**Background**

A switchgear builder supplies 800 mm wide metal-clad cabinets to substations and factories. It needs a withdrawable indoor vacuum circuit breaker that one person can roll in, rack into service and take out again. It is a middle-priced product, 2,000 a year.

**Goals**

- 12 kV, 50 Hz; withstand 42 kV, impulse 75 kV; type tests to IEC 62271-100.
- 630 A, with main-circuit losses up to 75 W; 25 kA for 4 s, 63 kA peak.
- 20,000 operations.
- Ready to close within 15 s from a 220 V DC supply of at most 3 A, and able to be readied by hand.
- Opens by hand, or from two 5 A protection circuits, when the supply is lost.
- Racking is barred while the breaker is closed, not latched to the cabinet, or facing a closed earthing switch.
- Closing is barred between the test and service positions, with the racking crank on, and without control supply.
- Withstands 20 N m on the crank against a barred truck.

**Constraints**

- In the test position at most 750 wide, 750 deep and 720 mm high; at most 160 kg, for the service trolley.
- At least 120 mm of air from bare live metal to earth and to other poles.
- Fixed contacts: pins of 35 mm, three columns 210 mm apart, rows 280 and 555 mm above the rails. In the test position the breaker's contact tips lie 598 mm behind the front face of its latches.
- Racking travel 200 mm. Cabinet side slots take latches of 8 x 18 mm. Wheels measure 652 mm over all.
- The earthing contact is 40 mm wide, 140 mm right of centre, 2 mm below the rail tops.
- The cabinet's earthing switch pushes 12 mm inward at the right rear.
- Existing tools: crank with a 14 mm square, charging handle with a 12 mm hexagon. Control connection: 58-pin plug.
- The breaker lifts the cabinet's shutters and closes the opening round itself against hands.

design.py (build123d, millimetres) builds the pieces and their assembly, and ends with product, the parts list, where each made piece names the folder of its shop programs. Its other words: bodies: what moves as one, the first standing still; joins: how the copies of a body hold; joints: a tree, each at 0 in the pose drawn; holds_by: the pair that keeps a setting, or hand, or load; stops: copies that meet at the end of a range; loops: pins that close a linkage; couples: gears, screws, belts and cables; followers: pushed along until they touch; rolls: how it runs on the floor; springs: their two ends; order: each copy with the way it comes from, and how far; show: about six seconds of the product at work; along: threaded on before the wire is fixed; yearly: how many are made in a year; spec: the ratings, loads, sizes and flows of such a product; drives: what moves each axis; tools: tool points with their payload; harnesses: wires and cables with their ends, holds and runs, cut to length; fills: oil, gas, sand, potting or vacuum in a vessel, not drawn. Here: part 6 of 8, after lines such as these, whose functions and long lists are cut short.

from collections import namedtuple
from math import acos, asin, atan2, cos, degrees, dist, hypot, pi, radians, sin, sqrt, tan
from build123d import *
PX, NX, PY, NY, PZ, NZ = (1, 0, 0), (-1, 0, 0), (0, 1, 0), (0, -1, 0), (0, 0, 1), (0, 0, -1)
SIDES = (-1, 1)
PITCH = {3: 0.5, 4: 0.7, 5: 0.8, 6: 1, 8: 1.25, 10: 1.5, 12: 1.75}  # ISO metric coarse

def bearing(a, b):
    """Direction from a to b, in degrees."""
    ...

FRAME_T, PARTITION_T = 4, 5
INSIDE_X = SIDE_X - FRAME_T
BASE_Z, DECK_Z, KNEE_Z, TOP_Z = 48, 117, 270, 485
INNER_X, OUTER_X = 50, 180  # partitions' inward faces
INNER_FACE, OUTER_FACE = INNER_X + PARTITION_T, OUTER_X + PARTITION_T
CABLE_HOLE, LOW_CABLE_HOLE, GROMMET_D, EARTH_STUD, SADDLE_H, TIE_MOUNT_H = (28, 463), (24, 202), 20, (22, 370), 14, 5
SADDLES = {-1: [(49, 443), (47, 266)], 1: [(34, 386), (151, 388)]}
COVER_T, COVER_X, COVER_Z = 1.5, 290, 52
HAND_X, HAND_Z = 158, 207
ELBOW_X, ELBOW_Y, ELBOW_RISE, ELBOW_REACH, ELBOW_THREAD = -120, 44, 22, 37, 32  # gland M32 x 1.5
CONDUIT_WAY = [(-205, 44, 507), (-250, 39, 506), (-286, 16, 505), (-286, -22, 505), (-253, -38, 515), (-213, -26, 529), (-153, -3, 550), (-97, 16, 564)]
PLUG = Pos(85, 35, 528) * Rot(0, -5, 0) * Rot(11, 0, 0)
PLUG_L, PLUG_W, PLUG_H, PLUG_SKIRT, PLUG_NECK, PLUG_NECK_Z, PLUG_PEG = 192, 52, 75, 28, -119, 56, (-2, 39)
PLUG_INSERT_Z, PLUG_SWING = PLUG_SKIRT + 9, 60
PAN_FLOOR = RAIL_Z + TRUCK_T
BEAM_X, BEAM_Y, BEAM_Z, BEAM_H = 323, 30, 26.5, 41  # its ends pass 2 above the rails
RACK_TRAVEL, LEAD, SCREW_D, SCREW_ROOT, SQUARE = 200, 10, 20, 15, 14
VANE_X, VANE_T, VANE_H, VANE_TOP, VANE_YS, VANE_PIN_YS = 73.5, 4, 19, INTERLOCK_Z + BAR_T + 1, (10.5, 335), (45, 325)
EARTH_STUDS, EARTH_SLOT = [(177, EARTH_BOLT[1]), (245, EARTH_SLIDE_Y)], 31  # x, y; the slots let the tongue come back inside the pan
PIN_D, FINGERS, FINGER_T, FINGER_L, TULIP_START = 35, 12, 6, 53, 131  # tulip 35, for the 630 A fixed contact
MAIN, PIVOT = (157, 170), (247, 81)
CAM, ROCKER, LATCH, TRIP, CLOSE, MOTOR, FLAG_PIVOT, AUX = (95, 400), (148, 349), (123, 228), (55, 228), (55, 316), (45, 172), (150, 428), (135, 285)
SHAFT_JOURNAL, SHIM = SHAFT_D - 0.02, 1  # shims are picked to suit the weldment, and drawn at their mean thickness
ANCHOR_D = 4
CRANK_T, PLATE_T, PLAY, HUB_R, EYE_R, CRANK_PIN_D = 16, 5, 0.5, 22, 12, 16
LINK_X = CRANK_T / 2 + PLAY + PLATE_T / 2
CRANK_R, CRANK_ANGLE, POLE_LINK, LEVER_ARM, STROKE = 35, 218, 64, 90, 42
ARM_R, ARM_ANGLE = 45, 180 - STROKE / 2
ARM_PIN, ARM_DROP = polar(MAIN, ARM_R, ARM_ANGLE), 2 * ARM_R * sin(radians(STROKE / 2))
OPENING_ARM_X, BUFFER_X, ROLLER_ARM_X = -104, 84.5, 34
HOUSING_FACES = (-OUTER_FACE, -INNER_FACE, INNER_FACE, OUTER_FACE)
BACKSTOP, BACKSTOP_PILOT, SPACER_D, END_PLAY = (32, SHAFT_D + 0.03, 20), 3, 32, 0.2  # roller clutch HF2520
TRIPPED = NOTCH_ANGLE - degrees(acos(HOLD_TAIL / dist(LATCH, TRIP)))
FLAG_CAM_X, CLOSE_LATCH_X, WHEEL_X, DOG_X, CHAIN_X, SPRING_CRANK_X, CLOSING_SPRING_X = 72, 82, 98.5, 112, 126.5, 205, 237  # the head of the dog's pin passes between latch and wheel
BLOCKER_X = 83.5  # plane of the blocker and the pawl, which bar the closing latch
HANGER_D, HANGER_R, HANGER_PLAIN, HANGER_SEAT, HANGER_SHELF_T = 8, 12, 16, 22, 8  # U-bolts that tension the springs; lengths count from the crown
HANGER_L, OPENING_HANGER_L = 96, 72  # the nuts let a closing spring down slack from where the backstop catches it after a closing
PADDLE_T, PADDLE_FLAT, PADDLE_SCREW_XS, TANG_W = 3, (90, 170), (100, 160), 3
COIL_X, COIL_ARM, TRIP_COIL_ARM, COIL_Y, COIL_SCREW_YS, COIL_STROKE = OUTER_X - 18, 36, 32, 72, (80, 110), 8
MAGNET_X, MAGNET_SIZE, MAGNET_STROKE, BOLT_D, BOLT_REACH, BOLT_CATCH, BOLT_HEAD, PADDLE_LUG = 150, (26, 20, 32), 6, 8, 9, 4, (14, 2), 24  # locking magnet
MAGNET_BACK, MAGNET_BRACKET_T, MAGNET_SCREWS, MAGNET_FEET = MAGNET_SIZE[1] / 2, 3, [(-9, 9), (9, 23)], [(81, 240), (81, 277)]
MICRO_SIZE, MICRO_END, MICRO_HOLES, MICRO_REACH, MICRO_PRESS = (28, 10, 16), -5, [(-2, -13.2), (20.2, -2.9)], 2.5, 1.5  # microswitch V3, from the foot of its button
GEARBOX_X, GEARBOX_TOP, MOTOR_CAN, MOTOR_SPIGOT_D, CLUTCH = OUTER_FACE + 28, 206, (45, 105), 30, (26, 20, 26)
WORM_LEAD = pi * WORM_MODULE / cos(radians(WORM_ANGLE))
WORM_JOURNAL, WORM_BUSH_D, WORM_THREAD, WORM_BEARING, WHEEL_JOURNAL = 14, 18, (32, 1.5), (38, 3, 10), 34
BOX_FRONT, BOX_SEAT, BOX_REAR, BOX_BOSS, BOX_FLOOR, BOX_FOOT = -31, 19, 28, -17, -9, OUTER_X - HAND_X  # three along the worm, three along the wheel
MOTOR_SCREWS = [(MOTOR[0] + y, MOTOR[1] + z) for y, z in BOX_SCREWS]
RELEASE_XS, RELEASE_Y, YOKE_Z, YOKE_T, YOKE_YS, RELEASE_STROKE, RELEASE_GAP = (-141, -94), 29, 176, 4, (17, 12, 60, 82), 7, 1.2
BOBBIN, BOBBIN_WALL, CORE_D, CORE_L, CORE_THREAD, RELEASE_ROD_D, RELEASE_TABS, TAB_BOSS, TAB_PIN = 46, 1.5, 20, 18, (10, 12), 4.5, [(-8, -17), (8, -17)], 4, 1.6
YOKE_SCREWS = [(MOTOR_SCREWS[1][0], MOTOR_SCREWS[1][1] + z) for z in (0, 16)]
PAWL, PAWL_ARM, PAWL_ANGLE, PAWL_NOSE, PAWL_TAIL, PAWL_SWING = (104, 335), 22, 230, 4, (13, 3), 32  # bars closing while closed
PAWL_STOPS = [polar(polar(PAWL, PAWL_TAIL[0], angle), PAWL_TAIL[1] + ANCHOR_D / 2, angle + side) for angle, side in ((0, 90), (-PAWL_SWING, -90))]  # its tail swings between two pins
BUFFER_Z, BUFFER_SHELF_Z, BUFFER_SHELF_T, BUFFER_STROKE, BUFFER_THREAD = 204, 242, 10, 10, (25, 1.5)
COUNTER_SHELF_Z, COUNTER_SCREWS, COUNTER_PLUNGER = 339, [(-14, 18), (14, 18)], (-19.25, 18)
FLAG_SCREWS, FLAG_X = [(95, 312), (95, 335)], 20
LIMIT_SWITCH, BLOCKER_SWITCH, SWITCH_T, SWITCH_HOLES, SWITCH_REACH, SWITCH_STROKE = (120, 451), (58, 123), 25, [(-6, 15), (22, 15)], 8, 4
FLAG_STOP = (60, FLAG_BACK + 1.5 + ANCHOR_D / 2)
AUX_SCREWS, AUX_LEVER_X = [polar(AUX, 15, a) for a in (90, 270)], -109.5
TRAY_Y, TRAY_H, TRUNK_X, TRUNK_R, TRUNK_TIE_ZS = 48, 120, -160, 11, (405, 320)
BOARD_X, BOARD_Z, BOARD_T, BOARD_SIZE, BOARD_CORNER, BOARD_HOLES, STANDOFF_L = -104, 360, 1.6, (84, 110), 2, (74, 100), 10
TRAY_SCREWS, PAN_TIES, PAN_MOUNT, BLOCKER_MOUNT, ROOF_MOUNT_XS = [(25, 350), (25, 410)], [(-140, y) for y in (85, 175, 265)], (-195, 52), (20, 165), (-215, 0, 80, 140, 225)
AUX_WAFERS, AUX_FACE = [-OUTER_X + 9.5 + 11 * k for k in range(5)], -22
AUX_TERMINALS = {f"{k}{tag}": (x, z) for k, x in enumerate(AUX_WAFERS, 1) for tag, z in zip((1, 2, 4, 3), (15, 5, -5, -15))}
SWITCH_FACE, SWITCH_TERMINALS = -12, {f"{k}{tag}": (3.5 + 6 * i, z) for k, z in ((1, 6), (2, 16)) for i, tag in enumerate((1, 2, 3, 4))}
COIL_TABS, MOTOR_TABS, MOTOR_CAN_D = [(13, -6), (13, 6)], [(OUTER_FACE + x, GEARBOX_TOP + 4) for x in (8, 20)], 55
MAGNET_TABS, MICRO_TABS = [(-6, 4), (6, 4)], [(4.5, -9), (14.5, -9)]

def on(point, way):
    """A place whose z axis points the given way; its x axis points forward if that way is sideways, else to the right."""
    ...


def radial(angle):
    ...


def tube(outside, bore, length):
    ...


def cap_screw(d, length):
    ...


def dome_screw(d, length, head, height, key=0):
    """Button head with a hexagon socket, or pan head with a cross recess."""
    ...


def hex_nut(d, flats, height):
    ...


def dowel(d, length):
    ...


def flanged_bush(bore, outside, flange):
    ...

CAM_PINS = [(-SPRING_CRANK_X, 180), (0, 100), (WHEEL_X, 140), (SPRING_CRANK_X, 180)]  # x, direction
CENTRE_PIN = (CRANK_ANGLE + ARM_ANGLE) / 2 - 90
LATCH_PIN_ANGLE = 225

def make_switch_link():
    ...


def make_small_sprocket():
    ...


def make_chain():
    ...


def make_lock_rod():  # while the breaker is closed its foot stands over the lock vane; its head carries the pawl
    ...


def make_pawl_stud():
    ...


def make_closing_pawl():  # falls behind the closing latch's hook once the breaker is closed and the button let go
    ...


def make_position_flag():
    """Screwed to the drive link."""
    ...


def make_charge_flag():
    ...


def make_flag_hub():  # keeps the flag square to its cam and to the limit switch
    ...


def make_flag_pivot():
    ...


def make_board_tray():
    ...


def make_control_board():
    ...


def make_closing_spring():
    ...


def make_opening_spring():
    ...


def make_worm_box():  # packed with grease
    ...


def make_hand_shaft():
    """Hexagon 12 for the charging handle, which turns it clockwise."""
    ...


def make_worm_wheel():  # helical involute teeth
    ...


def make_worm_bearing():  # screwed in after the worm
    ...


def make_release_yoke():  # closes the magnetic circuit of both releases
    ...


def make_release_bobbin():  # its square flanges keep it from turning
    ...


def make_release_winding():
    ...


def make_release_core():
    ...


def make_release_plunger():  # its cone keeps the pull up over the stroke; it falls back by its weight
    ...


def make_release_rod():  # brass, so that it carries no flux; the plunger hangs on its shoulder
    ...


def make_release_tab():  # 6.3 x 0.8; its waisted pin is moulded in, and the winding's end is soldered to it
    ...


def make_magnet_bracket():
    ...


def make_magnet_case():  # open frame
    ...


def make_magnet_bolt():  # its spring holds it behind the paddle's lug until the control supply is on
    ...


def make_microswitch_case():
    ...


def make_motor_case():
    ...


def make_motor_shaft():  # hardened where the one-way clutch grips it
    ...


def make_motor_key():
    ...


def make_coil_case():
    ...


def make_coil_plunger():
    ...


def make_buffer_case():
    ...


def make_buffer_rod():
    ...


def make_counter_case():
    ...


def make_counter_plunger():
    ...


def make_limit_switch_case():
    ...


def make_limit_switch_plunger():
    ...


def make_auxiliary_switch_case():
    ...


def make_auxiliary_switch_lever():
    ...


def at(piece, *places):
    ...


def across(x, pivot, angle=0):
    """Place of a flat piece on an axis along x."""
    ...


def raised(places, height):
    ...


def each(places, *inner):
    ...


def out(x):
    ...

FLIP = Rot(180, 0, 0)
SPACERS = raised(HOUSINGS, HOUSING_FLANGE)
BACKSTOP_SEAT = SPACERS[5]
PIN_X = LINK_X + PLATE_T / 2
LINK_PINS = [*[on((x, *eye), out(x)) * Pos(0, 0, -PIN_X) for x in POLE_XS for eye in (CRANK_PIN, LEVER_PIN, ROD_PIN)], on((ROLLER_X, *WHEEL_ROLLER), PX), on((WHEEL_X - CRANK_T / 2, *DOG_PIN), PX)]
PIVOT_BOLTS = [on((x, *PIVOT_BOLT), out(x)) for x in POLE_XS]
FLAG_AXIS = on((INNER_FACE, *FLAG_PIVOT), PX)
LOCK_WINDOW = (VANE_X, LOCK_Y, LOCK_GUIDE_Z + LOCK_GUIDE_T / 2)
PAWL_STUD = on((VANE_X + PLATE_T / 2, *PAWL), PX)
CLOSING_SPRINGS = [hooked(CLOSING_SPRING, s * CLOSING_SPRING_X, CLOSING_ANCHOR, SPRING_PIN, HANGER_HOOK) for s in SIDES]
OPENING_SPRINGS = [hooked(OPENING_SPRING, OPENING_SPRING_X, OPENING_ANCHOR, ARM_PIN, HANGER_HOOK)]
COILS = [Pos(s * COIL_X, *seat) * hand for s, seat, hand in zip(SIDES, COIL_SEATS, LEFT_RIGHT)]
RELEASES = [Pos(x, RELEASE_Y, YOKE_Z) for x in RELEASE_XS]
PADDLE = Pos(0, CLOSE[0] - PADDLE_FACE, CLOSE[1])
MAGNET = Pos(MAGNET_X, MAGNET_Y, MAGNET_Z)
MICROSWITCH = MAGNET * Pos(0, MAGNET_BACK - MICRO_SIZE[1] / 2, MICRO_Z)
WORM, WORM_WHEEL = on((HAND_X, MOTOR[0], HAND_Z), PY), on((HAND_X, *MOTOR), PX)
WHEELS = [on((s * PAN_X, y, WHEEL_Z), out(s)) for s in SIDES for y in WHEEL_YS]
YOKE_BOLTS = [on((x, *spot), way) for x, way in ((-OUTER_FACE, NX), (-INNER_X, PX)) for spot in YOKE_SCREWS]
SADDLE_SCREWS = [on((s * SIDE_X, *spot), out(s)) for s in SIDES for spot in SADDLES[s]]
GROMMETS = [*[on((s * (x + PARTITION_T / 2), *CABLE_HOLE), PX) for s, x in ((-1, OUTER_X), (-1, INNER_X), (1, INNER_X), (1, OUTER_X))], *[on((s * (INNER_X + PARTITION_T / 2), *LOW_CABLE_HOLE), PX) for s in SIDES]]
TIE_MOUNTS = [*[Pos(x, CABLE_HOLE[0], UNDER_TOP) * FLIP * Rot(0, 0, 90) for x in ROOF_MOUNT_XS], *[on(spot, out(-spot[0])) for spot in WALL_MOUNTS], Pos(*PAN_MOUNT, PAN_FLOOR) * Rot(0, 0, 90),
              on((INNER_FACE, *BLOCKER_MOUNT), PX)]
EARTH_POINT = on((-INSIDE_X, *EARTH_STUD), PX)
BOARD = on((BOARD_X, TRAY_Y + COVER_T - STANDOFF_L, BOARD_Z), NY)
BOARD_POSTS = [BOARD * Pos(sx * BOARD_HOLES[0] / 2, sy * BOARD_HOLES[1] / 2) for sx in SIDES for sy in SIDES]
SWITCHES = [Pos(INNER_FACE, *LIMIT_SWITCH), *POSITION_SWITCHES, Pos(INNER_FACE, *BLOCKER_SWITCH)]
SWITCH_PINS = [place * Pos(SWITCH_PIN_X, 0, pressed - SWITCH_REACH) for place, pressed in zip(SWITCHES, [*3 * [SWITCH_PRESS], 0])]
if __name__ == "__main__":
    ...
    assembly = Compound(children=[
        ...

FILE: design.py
        *at(make_closing_spring(), *CLOSING_SPRINGS),  # Closing spring
        *at(make_opening_spring(), *OPENING_SPRINGS),  # Opening spring
        *at(make_motor_case()),  # Motor case
        *at(make_motor_shaft(), across(0, MOTOR)),  # Motor shaft
        *at(make_motor_key(), across(0, MOTOR)),  # Motor key
        *at(make_worm_box(), across(HAND_X, MOTOR)),  # Worm box
        *at(make_worm_wheel(), WORM_WHEEL),  # Worm wheel
        *at(tube(*CLUTCH), WORM_WHEEL * Pos(0, 0, -CLUTCH[2] / 2)),  # One-way clutch
        *at(make_hand_shaft(), WORM),  # Hand shaft
        *at(flanged_bush(WORM_JOURNAL, WORM_BUSH_D, 22), WORM * Pos(0, 0, BOX_SEAT) * FLIP),  # Worm bush
        *at(make_worm_bearing(), WORM * Pos(0, 0, BOX_FRONT)),  # Worm bearing
        *at(cap_screw(6, 40), *[on((HAND_X, *spot), NX) for spot in MOTOR_SCREWS]),  # Motor screw
        *at(make_small_sprocket(), across(CHAIN_X, MOTOR)),  # Small sprocket
        *at(make_chain(), Pos(CHAIN_X, 0, 0)),  # Chain

        *at(make_buffer_case(), Pos(BUFFER_X, ARM_PIN[0], BUFFER_Z)),  # Buffer case
        *at(make_buffer_rod(), Pos(BUFFER_X, ARM_PIN[0], BUFFER_Z)),  # Buffer rod
        *at(hex_nut(25, 32, 8), Pos(BUFFER_X, ARM_PIN[0], BUFFER_SHELF_Z + BUFFER_SHELF_T)),  # Buffer nut
        *at(make_lock_rod(), across(VANE_X, ARM_PIN)),  # Lock rod
        *at(make_pawl_stud(), PAWL_STUD),  # Pawl stud
        *at(make_closing_pawl(), across(BLOCKER_X, PAWL)),  # Closing pawl
        *at(dowel(ANCHOR_D, 16), *[on((VANE_X - PLATE_T / 2, *spot), PX) for spot in PAWL_STOPS]),  # Pawl stop
        *at(make_position_flag()),  # Position flag
        *at(tube(8, 4.3, 5), *[on((-PIN_X, *spot), NX) for spot in FLAG_SCREWS]),  # Flag spacer
        *at(cap_screw(4, 20), *[on((-FLAG_X, *spot), NX) for spot in FLAG_SCREWS]),  # Flag screw
        *at(make_charge_flag()),  # Charge flag
        *at(make_flag_hub(), FLAG_AXIS),  # Flag hub
        *at(make_flag_pivot(), FLAG_AXIS),  # Flag pivot
        *at(dowel(ANCHOR_D, 28), on((INNER_X, *FLAG_STOP), PX)),  # Flag stop
        *at(make_coil_case(), *COILS),  # Coil case
        *at(make_coil_plunger(), *each(COILS, on((0, 0, 0), PY))),  # Coil plunger
        *at(make_magnet_bracket(), MAGNET),  # Magnet bracket
        *at(cap_screw(4, 8), *[on((OUTER_X - MAGNET_BRACKET_T, *foot), NX) for foot in MAGNET_FEET]),  # Bracket screw
        *at(make_magnet_case(), MAGNET),  # Magnet case
        *at(make_magnet_bolt(), MAGNET),  # Magnet bolt
        *at(dome_screw(3, 6, 5.6, 2.4), *[MAGNET * on((x, MAGNET_BACK + MAGNET_BRACKET_T, z), PY) for x, z in MAGNET_SCREWS]),  # Magnet screw
        *at(make_microswitch_case(), MICROSWITCH),  # Microswitch case
        *at(dowel(3, 7), MICROSWITCH * Pos(0, 0, MICRO_REACH) * FLIP),  # Microswitch button
        *at(dome_screw(3, 14, 5.6, 2.4), *[MICROSWITCH * on((x, -MICRO_SIZE[1] / 2, z), NY) for x, z in MICRO_HOLES]),  # Microswitch screw
        *at(make_release_yoke(), Pos(0, 0, YOKE_Z)),  # Release yoke
        *at(cap_screw(6, 16), *YOKE_BOLTS),  # Yoke screw
        *at(tube(12, 6.1, SHIM), *[on((-INNER_FACE, *spot), NX) for spot in YOKE_SCREWS]),  # Yoke shim
        *at(make_release_bobbin(), *RELEASES),  # Release bobbin
        *at(make_release_winding(), *RELEASES),  # Release winding
        *at(make_release_tab(), *each(RELEASES, *[Pos(*tab, TAB_BOSS) for tab in RELEASE_TABS])),  # Release tab
        *at(make_release_core(), *RELEASES),  # Release core
        *at(hex_nut(10, 16, 5), *raised(RELEASES, YOKE_T)),  # Core nut
        *at(make_release_plunger(), *RELEASES),  # Release plunger
        *at(make_release_rod(), *RELEASES),  # Release rod
        *at(make_counter_case(), Pos(0, 0, COUNTER_SHELF_Z)),  # Counter case
        *at(make_counter_plunger(), Pos(*COUNTER_PLUNGER, COUNTER_SHELF_Z + 14)),  # Counter plunger
        *at(make_limit_switch_case(), *SWITCHES),  # Limit switch case
        *at(make_limit_switch_plunger(), *SWITCH_PINS),  # Limit switch plunger
        *at(cap_screw(4, 30), *each(SWITCHES, *[on((SWITCH_T, *hole), PX) for hole in SWITCH_HOLES])),  # Limit switch screw
        *at(make_auxiliary_switch_case(), across(0, AUX)),  # Auxiliary switch case
        *at(make_auxiliary_switch_lever(), across(AUX_LEVER_X, AUX, ARM_ANGLE)),  # Auxiliary switch lever
        *at(make_switch_link(), across(OPENING_ARM_X - LINK_X, ARM_PIN, bearing(MAIN, AUX))),  # Switch link
        *at(cap_screw(4, 12), *each(COILS, *[on((OUTER_FACE - COIL_X, y, 0), PX) for y in COIL_SCREW_YS]), *[on((-OUTER_FACE, *spot), NX) for spot in AUX_SCREWS],
            *[on((PIN_X, *spot), PX) for spot in FLAG_SCREWS], *[on((*spot, COUNTER_SHELF_Z - FRAME_T), NZ) for spot in COUNTER_SCREWS], *[PADDLE * on((x, 0, 0), NY) for x in PADDLE_SCREW_XS]),  # Unit screw
        *at(make_board_tray()),  # Board tray
        *at(dome_screw(4, 8, 8, 3.1), *[on((x, *spot), way) for x, way in ((-OUTER_X + COVER_T, PX), (-INNER_FACE - SHIM - COVER_T, NX)) for spot in TRAY_SCREWS]),  # Tray screw
        *at(tube(8, 4.1, SHIM), *[on((-INNER_FACE, *spot), NX) for spot in TRAY_SCREWS]),  # Tray shim
        *at(tube(4.2, 3, STANDOFF_L), *raised(BOARD_POSTS, -STANDOFF_L)),  # Board standoff
        *at(make_control_board(), BOARD),  # Control board
        *at(dome_screw(3, 6, 5.6, 2.4), *raised(BOARD_POSTS, BOARD_T)),  # Board screw
    ])


# ======== Product
def n(name, *numbers):
    return [f"{name}-{k}" for k in numbers or [1]]


def upto(name, count, group=1):
    """The copies of one group, where each group has count of them."""
    return n(name, *range((group - 1) * count + 1, group * count + 1))


def nth(k, *pieces):
    return [f"{name}-{k}" for name in pieces]


def made(material, finish, *names, **more):
    return {name: {"folder": name.lower().replace(" ", "_"), "material": material, "finish": finish, **more} for name in names}


def bought(what, *names, **more):
    return {name: {"bought": what, **more} for name in names}


def thread(d, pitch, start, way, length, male=False):
    return {"male": male, "d": d, "pitch": pitch, "from": start, "to": Vector(start) + Vector(way) * length}


def hanger_threads(length):
    return [thread(HANGER_D, PITCH[HANGER_D], (s * HANGER_R, 0, -length), PZ, length - HANGER_PLAIN, True) for s in SIDES]


def joined(how, base, *copies):
    return [[copy, base, how] for copy in copies]


def hinge(name, base, x, pivot, limits=None, **more):
    return {"name": name, "type": "hinge", "on": base, "moves": name, "at": [x, *pivot], "axis": PX, **({"range": limits} if limits else {}), **more}


def slide(name, base, point, way, limits, **more):
    return {"name": name, "type": "slide", "on": base, "moves": name, "at": point, "axis": way, "range": limits, **more}


def stop(joint, value, *copies):
    return {"joint": joint, "at": value, "between": copies}


def sprung(name, places, length, *ends, hooks=(0, 0)):
    """hooks: from each end of a spring that pulls to the middle of its pin."""
    return [{"copy": f"{name}-{k}", "from": [a, (place * Pos(0, 0, hooks[0])).position], "to": [b, (place * Pos(0, 0, length - hooks[1])).position]} for k, (place, (a, b)) in enumerate(zip(places, ends), 1)]


def put(copies, way=None, travel=0, *further, **more):
    """One step of the order: the copies come along these ways, listed from their place outward."""
    if further:
        return {"put": copies, "path": [Vector(w) * t for w, t in zip((way, *further[::2]), (travel, *further[1::2]))], **more}
    return {"put": copies, **({"from": way, "travel": travel} if way else {}), **more}


def unit(name, steps, *way, **more):
    return [{"group": name, "steps": steps}, put([f"@{name}"], *way, **more)]


GREY, BLACK, ZINC, YELLOW_ZINC, DARK, SILVER = "#6d7280 paint", "#141516 paint", "zinc steel", "brass", "blackened steel", "silver"
S235, DC01, C45, CASE, COPPER, STAINLESS = "mild steel S235", "steel DC01", "steel C45", "case-hardening steel 16MnCr5", "copper ETP", "stainless steel 304"
S355, FREE_CUTTING = "structural steel S355", "free-cutting steel 11SMnPb30"
PLUG_SET, PLUG_GREY = "58-pin control plug set 250 V 10 A with conduit and elbow", "#59646f plastic"
GEAR_MOTOR = "charging gear motor 220 V DC 70 W 11 rpm, gearbox with one-way bearing"
SOLENOID, BUFFER, COUNTER = "push solenoid 220 V DC 245 W with return spring", "hydraulic buffer M25x1.5, stroke 10", "five-digit stroke counter"
LIMIT, AUXILIARY = "limit switch 250 V 10 A, 2 NO + 2 NC", "rotary auxiliary switch 220 V 10 A, 5 NO + 5 NC"
PULL_SOLENOID, MICRO = "pull solenoid 220 V DC 4 W, continuous duty, with return spring", "microswitch V3 250 V 10 A, 1 NO"
OVERCURRENT, CLOSED, UNLOCKED = ("left release", "right release"), {"main shaft": STROKE}, {"locking magnet": MAGNET_STROKE}
PHASES, POSITIONS, TONGUE_LOCKS, FRONT = (1, 2, 3), ("test switch", "service switch"), ("left tongue lock", "right tongue lock"), (NY, 260)
CONTACT_FORCE, RACKING_FORCE, CRANK_TORQUE = 2400, 1900, 25  # N a pole, N as the tulips spread on the six fixed contacts, N m
CAM_TORQUE = 61  # mean N m at the main shaft: the closing springs' 65 J on the cam's rise, less the opening spring's 20 J, over the stroke
HAND_TURNS = 2
TONGUES = nth(1, "Left tongue", "Right tongue")


def pole_joins(k):
    cap, cup, support, disc = (upto(name, 2, k) for name in ("End cap", "Contact cup", "Contact support", "Contact disc"))
    return [*joined("overmould", f"Pole tube-{k}", *upto("Terminal seat", 2, k), *upto("Foot insert", 4, k)),
            *joined("overmould", f"Insulating rod-{k}", *nth(k, "Rod stud", "Spring cup")),
            *joined("braze", f"Envelope-{k}", *cap, f"Arc shield-{k}"), *joined("braze", f"Fixed stem-{k}", cap[1], cup[1]), *[[a, b, "braze"] for a, b in zip(upto("End shield", 2, k), cap)],
            *joined("braze", f"Moving stem-{k}", cup[0], f"Bellows shield-{k}"), *[[a, b, "braze"] for a, b in zip(2 * disc, cup + support)],
            *[[a, b, "braze"] for a, b in zip(upto("Stem insert", 2, k), nth(k, "Moving stem", "Fixed stem"))],
            [f"Bellows-{k}", cap[0], "braze"],  # its upper end is brazed to the bellows shield, which moves
            [f"Stem guide-{k}", cap[0], "glue"], [f"Stem clamp-{k}", f"Moving stem-{k}", "clamp"], [f"Dust cap-{k}", f"Pole tube-{k}", "snap"]]


def pole_steps(k):  # tube and rod are cast round their inserts, and each interrupter is brazed shut in vacuum before its guide goes on
    cap, shield, cup, support, disc, insert = ([[copy] for copy in upto(name, 2, k)] for name in ("End cap", "End shield", "Contact cup", "Contact support", "Contact disc", "Stem insert"))
    fixed_end = [put(n("Fixed stem", k)), put(insert[1], PZ, 40), put(cap[1], NZ, 70), put(shield[1], NZ, 70), put(cup[1], NZ, 20), put(support[1], NZ, 20), put(disc[1], NZ, 20)]
    insulator = [put(n("Spring cup", k)), put(n("Insulating rod", k), PZ, 40), put(n("Rod stud", k), PZ, 60),
                 put(n("Disc springs", k), NZ, 60), put(n("Rod plunger", k), NZ, 60), put(n("Cup ring", k), NZ, 60)]
    inside = [put(n("Moving stem", k)), put(insert[0], NZ, 40), put(cup[0], PZ, 20), put(support[0], PZ, 20), put(disc[0], PZ, 20), put(n("Bellows shield", k), NZ, 130), put(n("Bellows", k), NZ, 130),
              *unit(f"moving end {k}", [put(cap[0]), put(shield[0], PZ, 30)], NZ, 90), put(n("Envelope", k), PZ, 110), put(n("Arc shield", k), PZ, 130), *unit(f"fixed end {k}", fixed_end, PZ, 80), put(n("Stem guide", k), NZ, 100),
              put(n("Upper bracket", k), PZ, 20), put(n("Conical washer", k), PZ, 50), put(n("Stem bolt", k), PZ, 80), put(n("Lower bracket", k), NZ, 70),
              put(n("Stem clamp", k), NZ, 70), put(n("Seat washer", 12 + k), PX, 70), put(n("Clamp screw", k), PX, 70), put(n("Flexible link", k), NY, 110), put(upto("Link washer", 2, k), NZ, 30), put(upto("Link bolt", 2, k), NZ, 30),
              put(upto("Link washer", 2, 3 + k), PX, 70), put(upto("Link bolt", 2, 3 + k), NZ, 20.3, PX, 70), put(n("Rod nut", k), PX, 70), *unit(f"rod {k}", insulator, NZ, 90)]
    housing = [put(n("Pole tube", k)), put(upto("Terminal seat", 2, k), PY, 80), put(upto("Foot insert", 4, k), NZ, 40),
               *unit(f"interrupter {k}", inside, PZ, 570), put(upto("Seat washer", 4, k), PY, 100), put(upto("Seat screw", 4, k), PY, 100)]
    return [*unit(f"pole {k}", housing, PZ, 440), put(upto("Pole washer", 2, k) + upto("Pole washer", 2, 3 + k), NZ, 100), put(upto("Pole bolt", 2, k) + upto("Deck bar bolt", 2, k), NZ, 100), *pole_pin(3 * k, NZ, 60)]


def pinned(pin, clip, travel=50):
    return [put(pin, NX, travel), put(clip, NY, 120)]


def pole_pin(k, *further):
    return [put(n("Link pin", k), -Plane(LINK_PINS[k - 1]).z_dir, 32, *further), put(n("Pin clip", k), NY, 20 if further else 120, *further)]


def arm_steps(k):
    rings, fingers = upto("Support ring", 2, k), upto("Tulip finger", FINGERS, k)
    tulip = [put(rings[:1]), put(upto("Ring post", 3, k), PY, 20), put(rings[1:], PY, 20),
             *[put([finger], (cos(2 * pi * i / FINGERS), 0, -sin(2 * pi * i / FINGERS)), 30) for i, finger in enumerate(fingers)],
             put(upto("Garter spring", 4, k), in_place="wound")]  # stretched over the fingers
    return [put(n("Arm sleeve", k), PY, 200), put(n("Contact arm", k), PY, 200), put(n("Arm washer", k), PY, 220), put(n("Arm screw", k), PY, 220), *unit(f"tulip {k}", tulip, PY, 70)]


def linkage_steps(k, crank_copy, way, more=()):
    (left, right), outward = upto("Pole link", 2, k), Plane(PIVOT_BOLTS[k - 1]).z_dir
    steps = [put(n("Pole lever", k)), put(n("Pivot eccentric", k), outward, 30), put([left], NX, 20), put([right], PX, 20), put([crank_copy], PZ, 50), *pole_pin(3 * k - 2), *pole_pin(3 * k - 1), *more]
    return [*unit(f"linkage {k}", steps, *way), put(n("Pivot shim", k), NZ, 60), put(n("Pivot bolt", k), -outward, 52, NZ, 60), put(n("Pivot nut", k), outward, 18, PY, 30, -outward, 20, NZ, 60)]


def housing_steps(k):
    way = out(HOUSING_FACES[(k - 1) % 4])
    steps = [put(n("Bearing housing", k)), put(nth(k, "Bearing outer ring", "Bearing inner ring"), way, 20)]
    housing, screws = (way, 25, *FRONT), (way, 15, *FRONT)
    if k <= 4:
        housing = screws = (way, 42, NZ, 180)
    if SPACERS[k - 1] is BACKSTOP_SEAT:
        backstop = [put(n("Backstop housing")), put(n("Backstop clutch"), PX, 30), put(n("Backstop clutch", 2), NX, 30)]
        return [*unit(f"bearing {k}", steps, *housing), *unit("backstop", backstop, way, BACKSTOP_PILOT + 1, *FRONT), put(upto("Backstop screw", 3), way, 55, *FRONT)]
    return [*unit(f"bearing {k}", steps, *housing), put(upto("Housing screw", 3, k if k < 6 else k - 1), *screws)]


def both_sides(name, count, travel, inward=False, further=()):
    return [put(upto(name, count, k), out(-s if inward else s), travel, *further) for k, s in enumerate(SIDES, 1)]


def hanger_steps(k, *way):
    """The spring is hooked on before the nuts are drawn up."""
    (bolt, spring), length = (nth(1, "Opening hanger", "Opening spring"), OPENING_HANGER_L) if k == 3 else (nth(k, "Spring hanger", "Closing spring"), HANGER_L)
    run = length - HANGER_SEAT - HANGER_SHELF_T + PLAY
    clear = (PZ, run) if k == 3 else (NZ, run, NY, 15, PZ, 20)
    return [*unit(f"hanger {k}", [put([bolt]), put(upto("Hanger lock nut", 2, k), clear[0], length - HANGER_PLAIN)], *way, *FRONT),
            put([spring], *FRONT), put(upto("Hanger nut", 2, k), *clear, *FRONT)]


def crank_steps(k, *more):
    return unit(f"spring crank {k}", [put(n("Spring crank", k)), put(n("Crank pin", k), out(SIDES[k - 1]), 30), *more], *FRONT)


def sheave_steps(k):
    outward = out(SIDES[k - 1])
    return [*unit(f"sheave {k}", [put(n("Spring sheave", k)), put(n("Sheave bush", k), outward, 20)], outward, 18, *FRONT), put(n("Pin clip", 17 + k), *FRONT)]


def saddle_steps(way, *numbers):
    return [put(n(name, *numbers), way, 80) for name in ("Saddle washer", "Saddle screw")]


def hub_steps(k):
    return [put(n("Axle hub", k)), *[put([bush], out(s), 20) for bush, s in zip(upto("Hub bush", 2, k), SIDES)]]


def guard_steps(k):
    inward = out(-SIDES[k - 1])
    return [put(n("Spring guard", k), NZ, 5, inward, 20 if k == 1 else 2, *FRONT), put(upto("Guard screw", 2, k), inward, 11, NZ, 100, *FRONT)]


FRAME_STEPS = [
    put(n("Frame shell")), put(n("Clinch nut", 5, 6, 7), NZ, 10, *FRONT), put(n("Dog lug"), *FRONT), put(n("Deck bar"), NZ, 90), put(upto("Lever lug", 6), NZ, 90), put(upto("Inner partition", 2), *FRONT), put(nth(1, "Buffer shelf", "Counter shelf", "Lock guide"), *FRONT),
    put(upto("Long stud", 2), *FRONT), put(upto("Outer partition", 2), *FRONT), put(n("Opening anchor") + upto("Closing anchor", 2), *FRONT),
    put(n("Left side plate"), NX, 40), put(n("Right side plate"), PX, 40), put(n("Earth stud") + upto("Guard post", 4), *FRONT),
    *[step for k in (1, 2) for step in unit(f"foot {k}", [put(n("Foot bar", k)), put(upto("Weld nut", 2, k), PZ, 20)], NZ, 40)],
    put(n("Floor bar"), NZ, 40), put(n("Sill"), NY, 40), *both_sides("Bracket boss", 2, 30), *both_sides("Strip lug", 1, 30), *both_sides("Pivot plug", 1, 45, True, (NZ, 60)), put(n("Cable saddle", 4), *FRONT), *saddle_steps(PX, 4),
    *[step for k in range(1, 9) for step in housing_steps(k)]]

DRIVE_LINK_STEPS = [
    put(n("Drive link", 1), NX, 20), put(n("Drive link", 2), PX, 20), put(upto("Link stay", 2), NY, 30), put(n("Unit screw", 7, 8), PX, 20),
    put(n("Roller pin"), NX, 70), *unit("latch roller", [put(n("Latch roller")), put(n("Latch needle bush"), PX, 20)], PX, 40), put(n("Cam roller"), PZ, 40),
    *unit("rocker", [*hub_steps(1), put(n("Rocker plate", 1), NX, 50), put(n("Rocker plate", 2), PX, 50)], PZ, 60), *pinned(n("Long pin"), n("Pin clip", 12), 90),
    *unit("hold latch", [*hub_steps(2), put(n("Hold latch"), PX, 50), put(n("Anchor pin"), PX, 50)], PX, 110), put(n("Drive arm", 3), PX, 40), put(n("Pin clip", 13), NY, 80)]

WORM_BOX_STEPS = [
    put(n("Worm box")), put(n("Worm bush"), NY, 70), *unit("worm wheel", [put(n("Worm wheel")), put(n("One-way clutch"), PX, 40)], PX, 50),
    put(n("Hand shaft"), NY, 70, lead=WORM_LEAD, at=WORM.position), put(n("Worm bearing"), NY, 40)]

RELEASE_STEPS = [  # each bobbin is moulded round its tabs
    put(n("Release yoke")), put(n("Clinch nut", 8, 9), PX, 10, PY, 40), put(n("Clinch nut", 10, 11), NX, 10, PY, 40),
    *[step for k in (1, 2) for step in unit(f"release coil {k}", [put(n("Release bobbin", k)), put(upto("Release tab", 2, k), PZ, 20), put(n("Release winding", k), in_place="wound")], NY, 60)],
    put(upto("Release core", 2), NZ, 70), put(upto("Core nut", 2), PZ, 20), put(upto("Release plunger", 2), NZ, 40), put(upto("Release rod", 2), PZ, 50)]

MAGNET_STEPS = [
    put(n("Magnet bracket")), put(nth(1, "Magnet case", "Magnet bolt"), NY, 40), put(upto("Magnet screw", 2), PY, 40),
    put(nth(1, "Microswitch case", "Microswitch button"), NY, 40), put(upto("Microswitch screw", 2), NY, 40)]

MECHANISM_STEPS = [
    *linkage_steps(1, "Pole crank-1", (NZ, 170)), *linkage_steps(3, "Pole crank-2", (NZ, 170)), *linkage_steps(2, "Centre crank-1", (NY, 28, NZ, 350), DRIVE_LINK_STEPS),
    put(upto("Axle shim", 4), *FRONT), put(upto("Cross axle", 2), NX, 116, NZ, 25, *FRONT), put(n("Axle shim", 5, 6), PX, 6, *FRONT), put(n("Pin clip", 16, 17), *FRONT), put(n("Anchor pin", 2), PX, 30, NZ, 15, *FRONT), put(n("Latch spring"), *FRONT),
    *unit("opening arm", [put(n("Drive arm", 1)), put(n("Spring post"), PX, 40)], NZ, 170),
    put(nth(1, "Buffer case", "Buffer rod"), PZ, 60, *FRONT), put(n("Buffer nut"), PZ, 50, *FRONT),
    *unit("lock rod", [put(n("Lock rod")), put(n("Pawl stud") + upto("Pawl stop", 2), PX, 30), put(n("Closing pawl"), PX, 30), put(n("Small clip", 8), NY, 30)],
          PZ, 21.5, NY, 24, PX, 35, PZ, 16, *FRONT, turn={"at": LOCK_WINDOW, "axis": NY, "angle": 2.2}),
    put(n("Drive arm", 2), PX, 30, NZ, 170), put(n("Short pin"), PX, 30, *FRONT), put(n("Pin clip", 14), NY, 20, NZ, 40, *FRONT),
    put(upto("Pole spacer", 2), radial(120), 60, *FRONT), put(upto("Shaft shim", 2), radial(120), 60, *FRONT),
    put(n("Main shaft"), PX, 560), put(n("Cross pin", 1, 2), radial(CRANK_ANGLE - 90), 44, PZ, 40, *FRONT), put(n("Cross pin", 3), radial(CENTRE_PIN), 44, PZ, 50, NX, 30, *FRONT),
    put(n("Cross pin", 4, 5), radial(ARM_ANGLE + 90), 44, PX, 10, NZ, 120), put(n("Cross pin", 6), radial(ARM_ANGLE + 90), 44, NZ, 120),
    put(n("Closing cam"), PZ, 33, *FRONT), put(n("Dog roller"), PX, 18, *FRONT), put(n("Dog roller nut"), NX, 10, *FRONT),
    *unit("drive wheel", [put(n("Drive wheel")), *unit("closing roller", [put(n("Closing roller")), put(n("Needle bush"), NX, 20)], NX, 20),
                          put(n("Dog post"), PX, 40), put(n("Drive dog"), PX, 30), put(n("Dog spring"), PX, 30),
                          put(n("Link pin", 10, 11), NX, 50), put(n("Dog shim"), PX, 30), put(n("Pin clip", 10, 11), NY, 120),
                          *unit("sprocket", [put(n("Large sprocket")), put(n("Sprocket bush"), PX, 50)], PX, 40), put(n("Shaft collar"), PX, 20)], *FRONT),
    put(n("Flag cam"), *FRONT), put(nth(2, "Coil case", "Coil plunger"), *FRONT), put(n("Unit screw", 3, 4), PX, 15, *FRONT), *guard_steps(1),
    *crank_steps(1, *sheave_steps(1)), *crank_steps(2), put(upto("Crank spacer", 2), radial(120), 60, *FRONT), put(upto("Shaft shim", 2, 2), radial(120), 60, *FRONT),
    put(n("Charging shaft"), PX, 540), put(n("Cross pin", 7, 10) + upto("Collar pin", 2), *FRONT), *[put(n("Cross pin", 7 + k), radial(CAM_PINS[k][1]), 46, *FRONT) for k in (1, 2)],
    *sheave_steps(2), *guard_steps(2), *unit("worm box", WORM_BOX_STEPS, *FRONT), put(nth(1, "Motor case", "Motor shaft"), PX, 62, *FRONT), put(upto("Motor screw", 2), NX, 62, *FRONT), put(n("Motor screw", 3), NX, 62, PZ, 30, *FRONT),
    put(n("Motor key"), PY, 6, PZ, 14, NX, 20, *FRONT), put(n("Small sprocket"), NX, 20, *FRONT), put(n("End washer", 2), NX, 5, *FRONT), put(n("End screw", 2), NX, 20, *FRONT),
    put(nth(1, "Coil case", "Coil plunger"), *FRONT), put(nth(1, "Auxiliary switch case", "Auxiliary switch lever"), *FRONT), put(n("Unit screw", 1, 2, 5, 6), NX, 15, PZ, 20, *FRONT),
    put(n("Switch link"), NX, 10, *FRONT), put(n("Pin clip", 15) + n("Small clip", 5), *FRONT), *hanger_steps(1, PZ, 80), *hanger_steps(2, PZ, 80), *hanger_steps(3, NZ, 105),
    *unit("locking magnet", MAGNET_STEPS, *FRONT), put(upto("Bracket screw", 2), NX, 55, *FRONT),
    put(n("Paddle stop"), NX, 10, *FRONT), *unit("half shaft", [put(n("Half shaft")), put(n("Short anchor"), PX, 160), *[put(n(name), radial(180 - TRIPPED), 30) for name in ("Bite screw", "Bite nut")]], *FRONT),
    *unit("closing shaft", [put(n("Closing shaft")), put(n("Closing latch"), NX, 60), put(n("Latch pin"), radial(LATCH_PIN_ANGLE), 50)], *FRONT),
    put(n("Flanged bush", 1, 3), NX, 16, *FRONT), put(n("Flanged bush", 2, 4), PX, 16, *FRONT), put(upto("Shaft clip", 2), *FRONT),
    put(n("Paddle"), *FRONT), put(n("Unit screw", 11, 12), *FRONT), put(n("Short anchor", 3), NX, 10, *FRONT), put(["Paddle stop-2", "Short anchor-4"], PX, 10, *FRONT),
    *unit("blocker", [put(n("Closing blocker")), put(upto("Blocker pin", 2), NX, 20)], PX, 10, NY, 25, PZ, 44, *FRONT),
    put(nth(4, "Limit switch case", "Limit switch plunger"), *FRONT), put(upto("Limit switch screw", 2, 4), PX, 38, *FRONT),
    put(n("Small clip", 6, 7), *FRONT), put(n("Chain"), in_place="opened"), put(upto("Trip spring", 2), *FRONT),
    *unit("releases", RELEASE_STEPS, *FRONT), put(upto("Yoke screw", 2), NX, 18, *FRONT), put(upto("Yoke shim", 2), *FRONT), put(upto("Yoke screw", 2, 2), PX, 18, *FRONT),
    put(upto("Flag spacer", 2), NZ, 10, *FRONT), put(n("Position flag"), NY, 25, radial(110), 42, *FRONT), put(upto("Flag screw", 2), NX, 22, NZ, 10, *FRONT),
    put(nth(1, "Counter case", "Counter plunger"), *FRONT), put(n("Unit screw", 9, 10), NZ, 20, *FRONT),
    *unit("charge flag", [put(n("Charge flag")), put(n("Flag hub"), NX, 20)], PX, 8, PZ, 12, *FRONT), put(n("Flag pivot"), PX, 32, PZ, 12, NY, 100, PZ, 20, *FRONT),
    put(nth(1, "Limit switch case", "Limit switch plunger"), *FRONT), put(upto("Limit switch screw", 2), PX, 80, *FRONT), put(n("Flag stop"), PX, 30, *FRONT),
    *unit("board", [put(n("Board tray")), put(upto("Board standoff", 4), PY, 20), put(n("Control board"), NY, 40), put(upto("Board screw", 4), NY, 40)], *FRONT),
    put(n("Tray screw", 1, 2), PX, 10, *FRONT), put(upto("Tray shim", 2), *FRONT), put(n("Tray screw", 3, 4), NX, 10, *FRONT)]

TRUCK_STEPS = [
    put(n("Truck pan")), put(n("Front wall"), NY, 30), put(n("Rear wall"), PY, 30), put(upto("Switch pad", 2) + nth(1, "Bar guide", "Interlock guide") + upto("Earth bar stud", 2), PZ, 60), put(upto("Nut rib", 2) + n("Bolt keeper"), PZ, 60),
    put(upto("Guide stud", 2), PZ, 2, NX, 60, PZ, 60), put(n("Short anchor", 5), NZ, 40), put(upto("Release pin", 2), NY, 30),
    put(n("Earth bar"), PZ, 60), put(upto("Earth bar washer", 2), PZ, 60), put(upto("Earth bar nut", 2), PZ, 60), put(upto("Pan washer", 2), PX, 30), put(upto("Pan screw", 2), PX, 30), put(upto("Pan nut", 2), NX, 50, PZ, 60),
    *unit("earthing slide", [put(n("Earthing slide")), put(["Short anchor-2", "Earthing bolt-1"], PZ, 30)], NX, EARTH_SLOT - PLAY, PZ, 16.5, NX, 45, PZ, 60), put(upto("Small clip", 2), NY, 12, NX, 30, PZ, 60), put(n("Return spring"), NY, 20, PZ, 18, NX, 40, PZ, 60),
    *[step for k, place in enumerate(WHEELS, 1) for step in unit(f"wheel {k}", [put(n("Wheel", k)), put(n("Wheel bush", k), out(-place.position.X), 30)], out(place.position.X), 40)],
    *both_sides("Wheel axle", 2, 60), *both_sides("Axle washer", 2, 50, True, (PZ, 60)), *both_sides("Axle nut", 2, 50, True, (PZ, 60)),
    put(n("Tie mount", 12), PZ, 60), put(n("Lead nut"), PY, 5, PZ, 60), put(upto("Nut screw", 2), NY, 40),
    *unit("lead screw", [put(n("Lead screw")), put(n("Thrust block"), PY, 280)], NY, 250, lead=-LEAD, at=[0, 0, BEAM_Z]), put(n("End washer"), PZ, 60), put(n("End screw"), PY, 20, PZ, 60), put(n("Thrust plate"), NY, 60),
    *unit("beam", [put(n("Front beam")), put(n("Front channel"), NY, 20), put(upto("Beam end", 2) + upto("Tang plate", 2) + nth(1, "Guide bar", "Interlock bar") + upto("Lock bush", 2), PY, 40), put(n("Channel screw"), NY, 40), put(n("Channel nut"), PY, 400),
                   *unit("lock vane", [put(n("Lock vane")), put(n("Vane foot"), NY, 20)], PY, 400), put(upto("Vane pin", 2), NX, 20, PZ, 40),
                   put(upto("Tongue spring", 2) + upto("Lock spring", 2), PY, 400), put(upto("Lock plunger", 2), PY, 400),
                   put(TONGUES[:1], NX, 270), put(TONGUES[1:], PX, 270), put(upto("Handle", 2), NY, 60), put(upto("Handle screw", 4), PY, 400)], NY, 440),
    put(upto("Socket spring", 2), NY, 40), *unit("socket", [put(n("Socket plate")), put(n("Socket collar"), NY, 20), put(upto("Socket wing", 2), PY, 20)], NY, 60), *[put(upto(name, 2), NY, 60) for name in ("Socket sleeve", "Socket washer", "Socket stud")],
    *[put(nth(k, "Limit switch case", "Limit switch plunger"), PZ, 60) for k in (2, 3)], put(n("Limit switch screw", 3, 4, 5, 6), PZ, 60)]

COVER_STEPS = [
    put(upto("Dust cap", 3), PZ, 40), *both_sides("Side plug", 1, 60), *both_sides("Shaft plug", 1, 60), *both_sides("Shutter bracket", 1, 50), *both_sides("Bracket washer", 2, 50), *both_sides("Bracket bolt", 2, 70),
    put(upto("Cable saddle", 3), NZ, 20, *FRONT), *saddle_steps(NX, 1, 2), *saddle_steps(PX, 3), put(upto("Tie mount", 11) + n("Tie mount", 13), *FRONT), put(upto("Grommet", 6), PX, 11, *FRONT),
    put(n("Earth washer"), PX, 20, *FRONT), put(n("Earth nut"), PX, 20, *FRONT),
    *unit("shield", [put(n("Upper shield")), put(n("Plug guard"), NY, 20), put(upto("Clinch nut", 4), PY, 50)], PZ, 170), put(upto("Shield screw", 3), PZ, 20, PY, 40, PZ, 170),
    put(n("Left strip"), NX, 70), put(n("Right strip"), PX, 70), put(upto("Small washer", 6), NY, 120), put(upto("Strip screw", 6), NY, 130),
    put(nth(1, "Elbow", "Conduit", "Plug hood", "Plug lever", "Plug insert"), PZ, 190), put(n("Elbow nut"), NZ, 9, *FRONT),
    *unit("cover", [put(n("Fascia")), put(upto("Window pane", 2), PY, 40), put(upto("Button spring", 2), NY, 50),
                    *[step for k, name in enumerate(("Open button", "Close button"), 1) for step in unit(name.lower(), [put(n(name)), put(n("Push rod", k), PY, 30)], NY, 90)],
                    put(n("Front cover"), PY, 70), put(upto("Fascia screw", 6), PY, 70), put(n("Small clip", 3, 4), PX, 15, PY, 50)], NY, 100),
    put(upto("Cover screw", 2), NY, 60), put(n("Cover top screw"), PZ, 10, PX, 50, NY, 100), put(n("Cover top screw", 2), PZ, 10, NY, 100)]

# ======== Wiring. Contacts are numbered 1-2 (break) and 3-4 (make).
CONTROL_VOLTS, MAGNET_AMPS, MOTOR_AMPS, COIL_AMPS, SIGNAL_AMPS, RELEASE_AMPS = 220, 0.02, 0.4, 1.1, 0.5, 5
CIRCUITS = {"LOCK": MAGNET_AMPS, "MOTOR": MOTOR_AMPS, "TRIP": COIL_AMPS, "CLOSE": COIL_AMPS}
BOARD_INPUTS = ["CLOSE_N", "CLOSE_IN", "TRIP_N", "TRIP_IN", "MOTOR_N", "MOTOR_IN", "LOCK_N", "LOCK_IN"]
BOARD_OUTPUTS = ["LOCK_P", "LOCK_N", "MOTOR_P", "MOTOR_N", "TRIP_P", "TRIP_N", "HOLD", "CLOSE_P", "READY", "CLOSE_N"]
SUPPLY_PINS, EARTH_PIN, RELEASE_PINS = (14, 4, 30, 31, 35, 25, 20, 49), 40, (41, 42)
SIGNALS = [("SPRING", "limit.21", "limit.22", 24), ("TEST", "truck.3", "truck.4", 45), ("SERVICE", "truck.5", "truck.6", 46),  # net, both terminals, plug pin; the return is ten pins on
           *[(f"OPEN{k}", f"aux.{k}1", f"aux.{k}2", 3 + k) for k in (2, 3, 4, 5)], *[(f"CLOSED{k}", f"aux.{k}3", f"aux.{k}4", 23 + k) for k in (3, 4, 5)]]
TRUCK_PLUG = {"by": "Mini-Fit 2x3", "at": (-INSIDE_X + SADDLE_H, SADDLES[-1][1][0], 200), "row": PY}


def wire(net, start, end, amps, colour="black", section=1.0):
    return [net, start, end, f"{section} mm2 {colour}", amps]


def from_board(net, end, amps):
    return wire(net, f"J2.{BOARD_OUTPUTS.index(net) + 1}", end, amps, "blue" if net.endswith("_N") else "red")


def terminals(copy, by, place, way, pins):
    pins = {str(name): (place * Pos(*point)).position for name, point in pins}
    return {"on": copy, "by": by, "at": sum(pins.values(), Vector()) / len(pins), "out": way, "pins": pins}

def switch_end(k, tags, poles="12"):
    return terminals(f"Limit switch case-{k}", "ferrule", SWITCHES[k - 1], NY, [(name, (x, SWITCH_FACE, z)) for name, (x, z) in SWITCH_TERMINALS.items() if name[0] in poles and name[1] in tags])


def spade_end(copy, place, face, tabs):
    return terminals(copy, "spade 4.8", place, NY, enumerate([(x, face - 1, z) for x, z in tabs], 1))


def tie(copy, place, height, along):
    return {"tie": copy, "at": (place * Pos(0, 0, height)).position, "along": along}


def mounts(along, radii):
    """Ties on the tie mounts of these numbers, each round a bundle of that radius."""
    return {f"mount {k}": tie(f"Tie mount-{k}", TIE_MOUNTS[k - 1], TIE_MOUNT_H + r, along) for k, r in radii.items()}


def covered(cover, *via):
    return {"via": via, "cover": cover}


BREAKER_HARNESS = {
    "name": "Breaker", "after": "Elbow nut-1",
    "ends": {
        "plug": {"on": "Plug insert-1", "drawn": "Plug insert-1", "by": "heavy-duty 58", "amps": 10, "fitted_in_place": True, "at": (PLUG * Pos(0, 0, PLUG_INSERT_Z)).position, "out": Plane(PLUG).z_dir},
        **{ref: {"board": "Control board-1", "ref": ref} for ref in ("J1", "J2")},
        "aux": terminals("Auxiliary switch case-1", "ferrule", across(0, AUX), NY, [(name, (x, AUX_FACE, z)) for name, (x, z) in AUX_TERMINALS.items()]),
        "motor": terminals("Motor case-1", "spade 6.3", Location(), PZ, enumerate([(x, MOTOR[0], z + 1) for x, z in MOTOR_TABS], 1)),
        "limit": switch_end(1, "1234"), "blocker": switch_end(4, "12", "1"), **{name: spade_end(f"Coil case-{k}", COILS[k - 1], COIL_Y, COIL_TABS) for k, name in enumerate(("trip", "close"), 1)},
        "magnet": spade_end("Magnet case-1", MAGNET, -MAGNET_BACK, MAGNET_TABS), "micro": spade_end("Microswitch case-1", MICROSWITCH, -MICRO_SIZE[1] / 2, MICRO_TABS),
        **{f"release{k}{i}": terminals(tab, "spade 6.3", place, PZ, [(1, (*spot, TAB_BOSS + 3))])
           for k, place in enumerate(RELEASES, 1) for i, tab, spot in zip((1, 2), upto("Release tab", 2, k), RELEASE_TABS)},
        "earth": {"on": "Earth stud-1", "by": "ring M6", "at": (EARTH_POINT * Pos(0, 0, 4)).position, "out": PZ, "row": PX},
        "truck": {**TRUCK_PLUG, "out": PZ, "mates": "Truck.breaker"}},
    "holds": {
        "neck": {"at": (PLUG * Pos(-PLUG_L / 2, 0, PLUG_NECK_Z)).position, "along": -Plane(PLUG).x_dir},
        "top": {"at": (ELBOW_X - 2, ELBOW_Y - 2, 460), "along": NZ}, "low": {"at": (TRUNK_X, TRAY_Y - TRUNK_R, 290), "along": NZ},
        **{f"over {k}": {"at": (x - 8, 12, 232), "along": PX} for k, x in enumerate(RELEASE_XS, 1)},
        **{f"tray {k}": tie("Board tray-1", on((TRUNK_X, TRAY_Y, z), NY), TRUNK_R, NZ) for k, z in enumerate(TRUNK_TIE_ZS, 1)},
        **{f"saddle {k}": tie(f"Cable saddle-{k}", SADDLE_SCREWS[k - 1], -FRAME_T - SADDLE_H - r, NZ) for k, r in ((1, 4.5), (2, 4), (3, 2.5))},
        **mounts(PX, {1: 5, 2: 6, 3: 6, 4: 4.5, 5: 2.5}), **mounts(NZ, {6: 4, 8: 4.5, 9: 3.5, 10: 2.5, 11: 3.5, 13: 3})},
    "runs": [
        ["plug", 115, "neck"], covered("grey braid", "neck", 549, *CONDUIT_WAY[::-1], (ELBOW_X - 25, ELBOW_Y, TOP_Z + ELBOW_RISE), (ELBOW_X, ELBOW_Y, TOP_Z), "top"), ["top", 43, "J1"],
        covered("ties", "top", 75, "tray 1", 86, "tray 2", 31, "low"), ["low", 85, (-135, 35, 268), "J2"], ["low", 75, "aux"], ["low", 48, "mount 8", 80, "trip"],
        covered("ties", "mount 8", 41, "over 1", 48, "over 2"), *[[f"over {k}", 36 + 8 * i, f"release{k}{i}"] for k in (1, 2) for i in (1, 2)],
        covered("sleeve", "over 2", 215, GROMMETS[4].position, GROMMETS[5].position, "mount 13"), ["mount 13", 48, "blocker"],
        covered("spiral", "top", 100, GROMMETS[0].position, "mount 1", 75, "saddle 1"), covered("ties", "saddle 1", 100, "mount 6", 81, "saddle 2", 57, "truck"), ["saddle 1", 75, "earth"],
        covered("spiral", "top", 128, GROMMETS[1].position, "mount 2", 83, GROMMETS[2].position, "mount 3"), ["mount 3", 95, (95, 50, 468), "limit"],
        covered("sleeve", "mount 3", 61, "mount 4", 89, GROMMETS[3].position, "mount 5", 110, "saddle 3", 88, "mount 10"), ["mount 10", 118, "motor"],
        ["mount 4", 105, "mount 9", 58, "close"], covered("ties", "mount 9", 100, "mount 11"), ["mount 11", 53, "magnet"], ["mount 11", 75, "micro"]],
    "wires": [
        *[wire(net, f"plug.{pin}", f"J1.{k}", CIRCUITS[net.split("_")[0]], "red" if net.endswith("_IN") else "blue") for k, (net, pin) in enumerate(zip(BOARD_INPUTS, SUPPLY_PINS), 1)],
        # The flag presses the limit switch, and the motor runs, until the springs are charged.
        from_board("MOTOR_P", "limit.13", MOTOR_AMPS), from_board("MOTOR_N", "limit.23", MOTOR_AMPS), *[wire(f"MOTOR_{k}", f"limit.{k}4", f"motor.{k}", MOTOR_AMPS) for k in (1, 2)],
        # The locking magnet draws its bolt once the plug is in and the supply on.
        from_board("LOCK_P", "magnet.1", MAGNET_AMPS), from_board("LOCK_N", "magnet.2", MAGNET_AMPS),
        # Closing needs charged springs, the truck at either end of its travel, an open breaker, the blocker down, and the bolt drawn.
        from_board("READY", "limit.11", COIL_AMPS), wire("CHARGED", "limit.12", "truck.1", COIL_AMPS), wire("PLACED", "truck.2", "aux.11", COIL_AMPS),
        wire("OPENED", "aux.12", "blocker.11", COIL_AMPS), wire("UNBARRED", "blocker.12", "micro.1", COIL_AMPS), wire("CLOSE", "micro.2", "close.1", COIL_AMPS), from_board("CLOSE_N", "close.2", COIL_AMPS),
        # A closed breaker readies the trip coil and picks up the anti-pump relay.
        from_board("TRIP_P", "aux.13", COIL_AMPS), wire("TRIP", "aux.14", "trip.1", COIL_AMPS), from_board("TRIP_N", "trip.2", COIL_AMPS),
        from_board("CLOSE_P", "aux.23", SIGNAL_AMPS), from_board("HOLD", "aux.24", SIGNAL_AMPS),
        # The cabinet's relay lets two current transformers feed the overcurrent releases.
        *[wire(f"RELEASE{k}_{i + 1}", f"release{k}{i + 1}.1", f"plug.{pin + 10 * i}", RELEASE_AMPS, section=1.5) for k, pin in enumerate(RELEASE_PINS, 1) for i in (0, 1)],
        *[wire(f"{net}_{k + 1}", end, f"plug.{pin + 10 * k}", SIGNAL_AMPS, "grey") for net, *ends, pin in SIGNALS for k, end in enumerate(ends)],
        ["PE", f"plug.{EARTH_PIN}", "earth.1", "2.5 mm2 green-yellow"]]}

TRUCK_HARNESS = {
    "name": "Truck", "after": "Limit switch screw-6",
    "ends": {"breaker": {**TRUCK_PLUG, "out": NZ, "mates": "Breaker.truck", "after": "Elbow nut-1"}, "test": switch_end(2, "34"), "service": switch_end(3, "12")},
    "holds": {"mount 7": {**mounts(NZ, {7: 4.5})["mount 7"], "after": "Elbow nut-1"}, **mounts(PX, {12: 4.5}),
              **{f"pan {k}": tie("Truck pan-1", Pos(*spot, PAN_FLOOR), 4, PY) for k, spot in enumerate(PAN_TIES, 1)}},
    "runs": [["breaker", 86, "mount 7"], covered("braid", "mount 7", 146, (-232, 50, 55), "mount 12", 85, "pan 1", 91, "pan 2", 91, "pan 3"), ["pan 1", 70, "service"], ["pan 3", 75, "test"]],
    "wires": [
        # The guide bar presses the test switch only in the test position, and frees the service switch only in service.
        *[wire(net, *ends, COIL_AMPS) for k, net in enumerate(("CHARGED", "PLACED"), 1) for ends in ((f"breaker.{k}", f"service.1{k}"), (f"service.1{k}", f"test.1{k + 2}"))],
        *[wire(f"{end.upper()}_{k}", f"breaker.{pin + k}", f"{end}.{tag + k}", SIGNAL_AMPS, "grey") for end, pin, tag in (("test", 2, 22), ("service", 4, 20)) for k in (1, 2)]]}

product = {
    "name": "Withdrawable 12 kV vacuum circuit breaker",
    "yearly": 2000,
    "pieces": {
        **made(S235, GREY, "Frame shell", "Left side plate", "Right side plate", "Inner partition", "Outer partition", "Foot bar", "Sill", "Lever lug", "Dog lug", "Counter shelf",
               "Closing anchor", "Opening anchor", "Guide stud", "Long stud", "Bracket boss", "Shutter bracket", "Deck bar", "Guard post", "Floor bar", "Lock guide", "Strip lug"),
        **made(S235, GREY, "Buffer shelf", threads=[thread(*BUFFER_THREAD, (0, 0, 0), PZ, BUFFER_SHELF_T)]),
        **made(DC01, GREY, "Front cover", "Upper shield", "Plug guard", "Left strip", "Right strip"),
        **made(DC01, BLACK, "Spring guard"),
        **made("ABS V0", "#4678c0 plastic", "Fascia"),
        **made("PC V0", "clear", "Window pane"),
        **made("ABS V0", "#a8101f plastic", "Open button", folder="button"),
        **made("ABS V0", "#45b894 plastic", "Close button", folder="button"),
        **made(S235, BLACK, "Truck pan", "Front wall", "Rear wall", "Tang plate", "Left tongue", "Right tongue", "Bar guide", "Switch pad", "Socket plate", "Socket collar", "Earthing slide", "Lock bush",
               "Nut rib", "Bolt keeper", "Earthing bolt", "Interlock guide", "Socket wing"),
        **made(S355, BLACK, "Front beam", "Front channel", "Beam end", "Guide bar", "Interlock bar"),
        **made(S355, ZINC, "Lock rod", "Lock vane", "Vane foot", "Paddle"),
        **made(S355, ZINC, "Spring hanger", threads=hanger_threads(HANGER_L)),
        **made(S355, ZINC, "Opening hanger", threads=hanger_threads(OPENING_HANGER_L)),
        **made(FREE_CUTTING, ZINC, "Push rod", "Lock plunger", "Release core", "Release plunger"),
        **made(C45, DARK, "Wheel", "Wheel axle", "Large sprocket", "Small sprocket", "Main shaft", "Charging shaft", "Closing shaft", "Short pin", "Spring post", "Cross axle", "Crank pin", "Backstop housing",
               "Spring sheave", "Pivot eccentric", "Axle hub"),
        **made(S235, "chrome", "Handle"),
        **made(C45, ZINC, "Lead screw", "Rod plunger", "Pole crank", "Centre crank", "Drive arm", "Spring crank", "Drive wheel", "Hand shaft", "Pole lever"),
        **made("bronze CuSn12", "bronze", "Lead nut", "Thrust block", "Worm wheel"),
        **made("phosphor bronze", "bronze", "Thrust plate"),
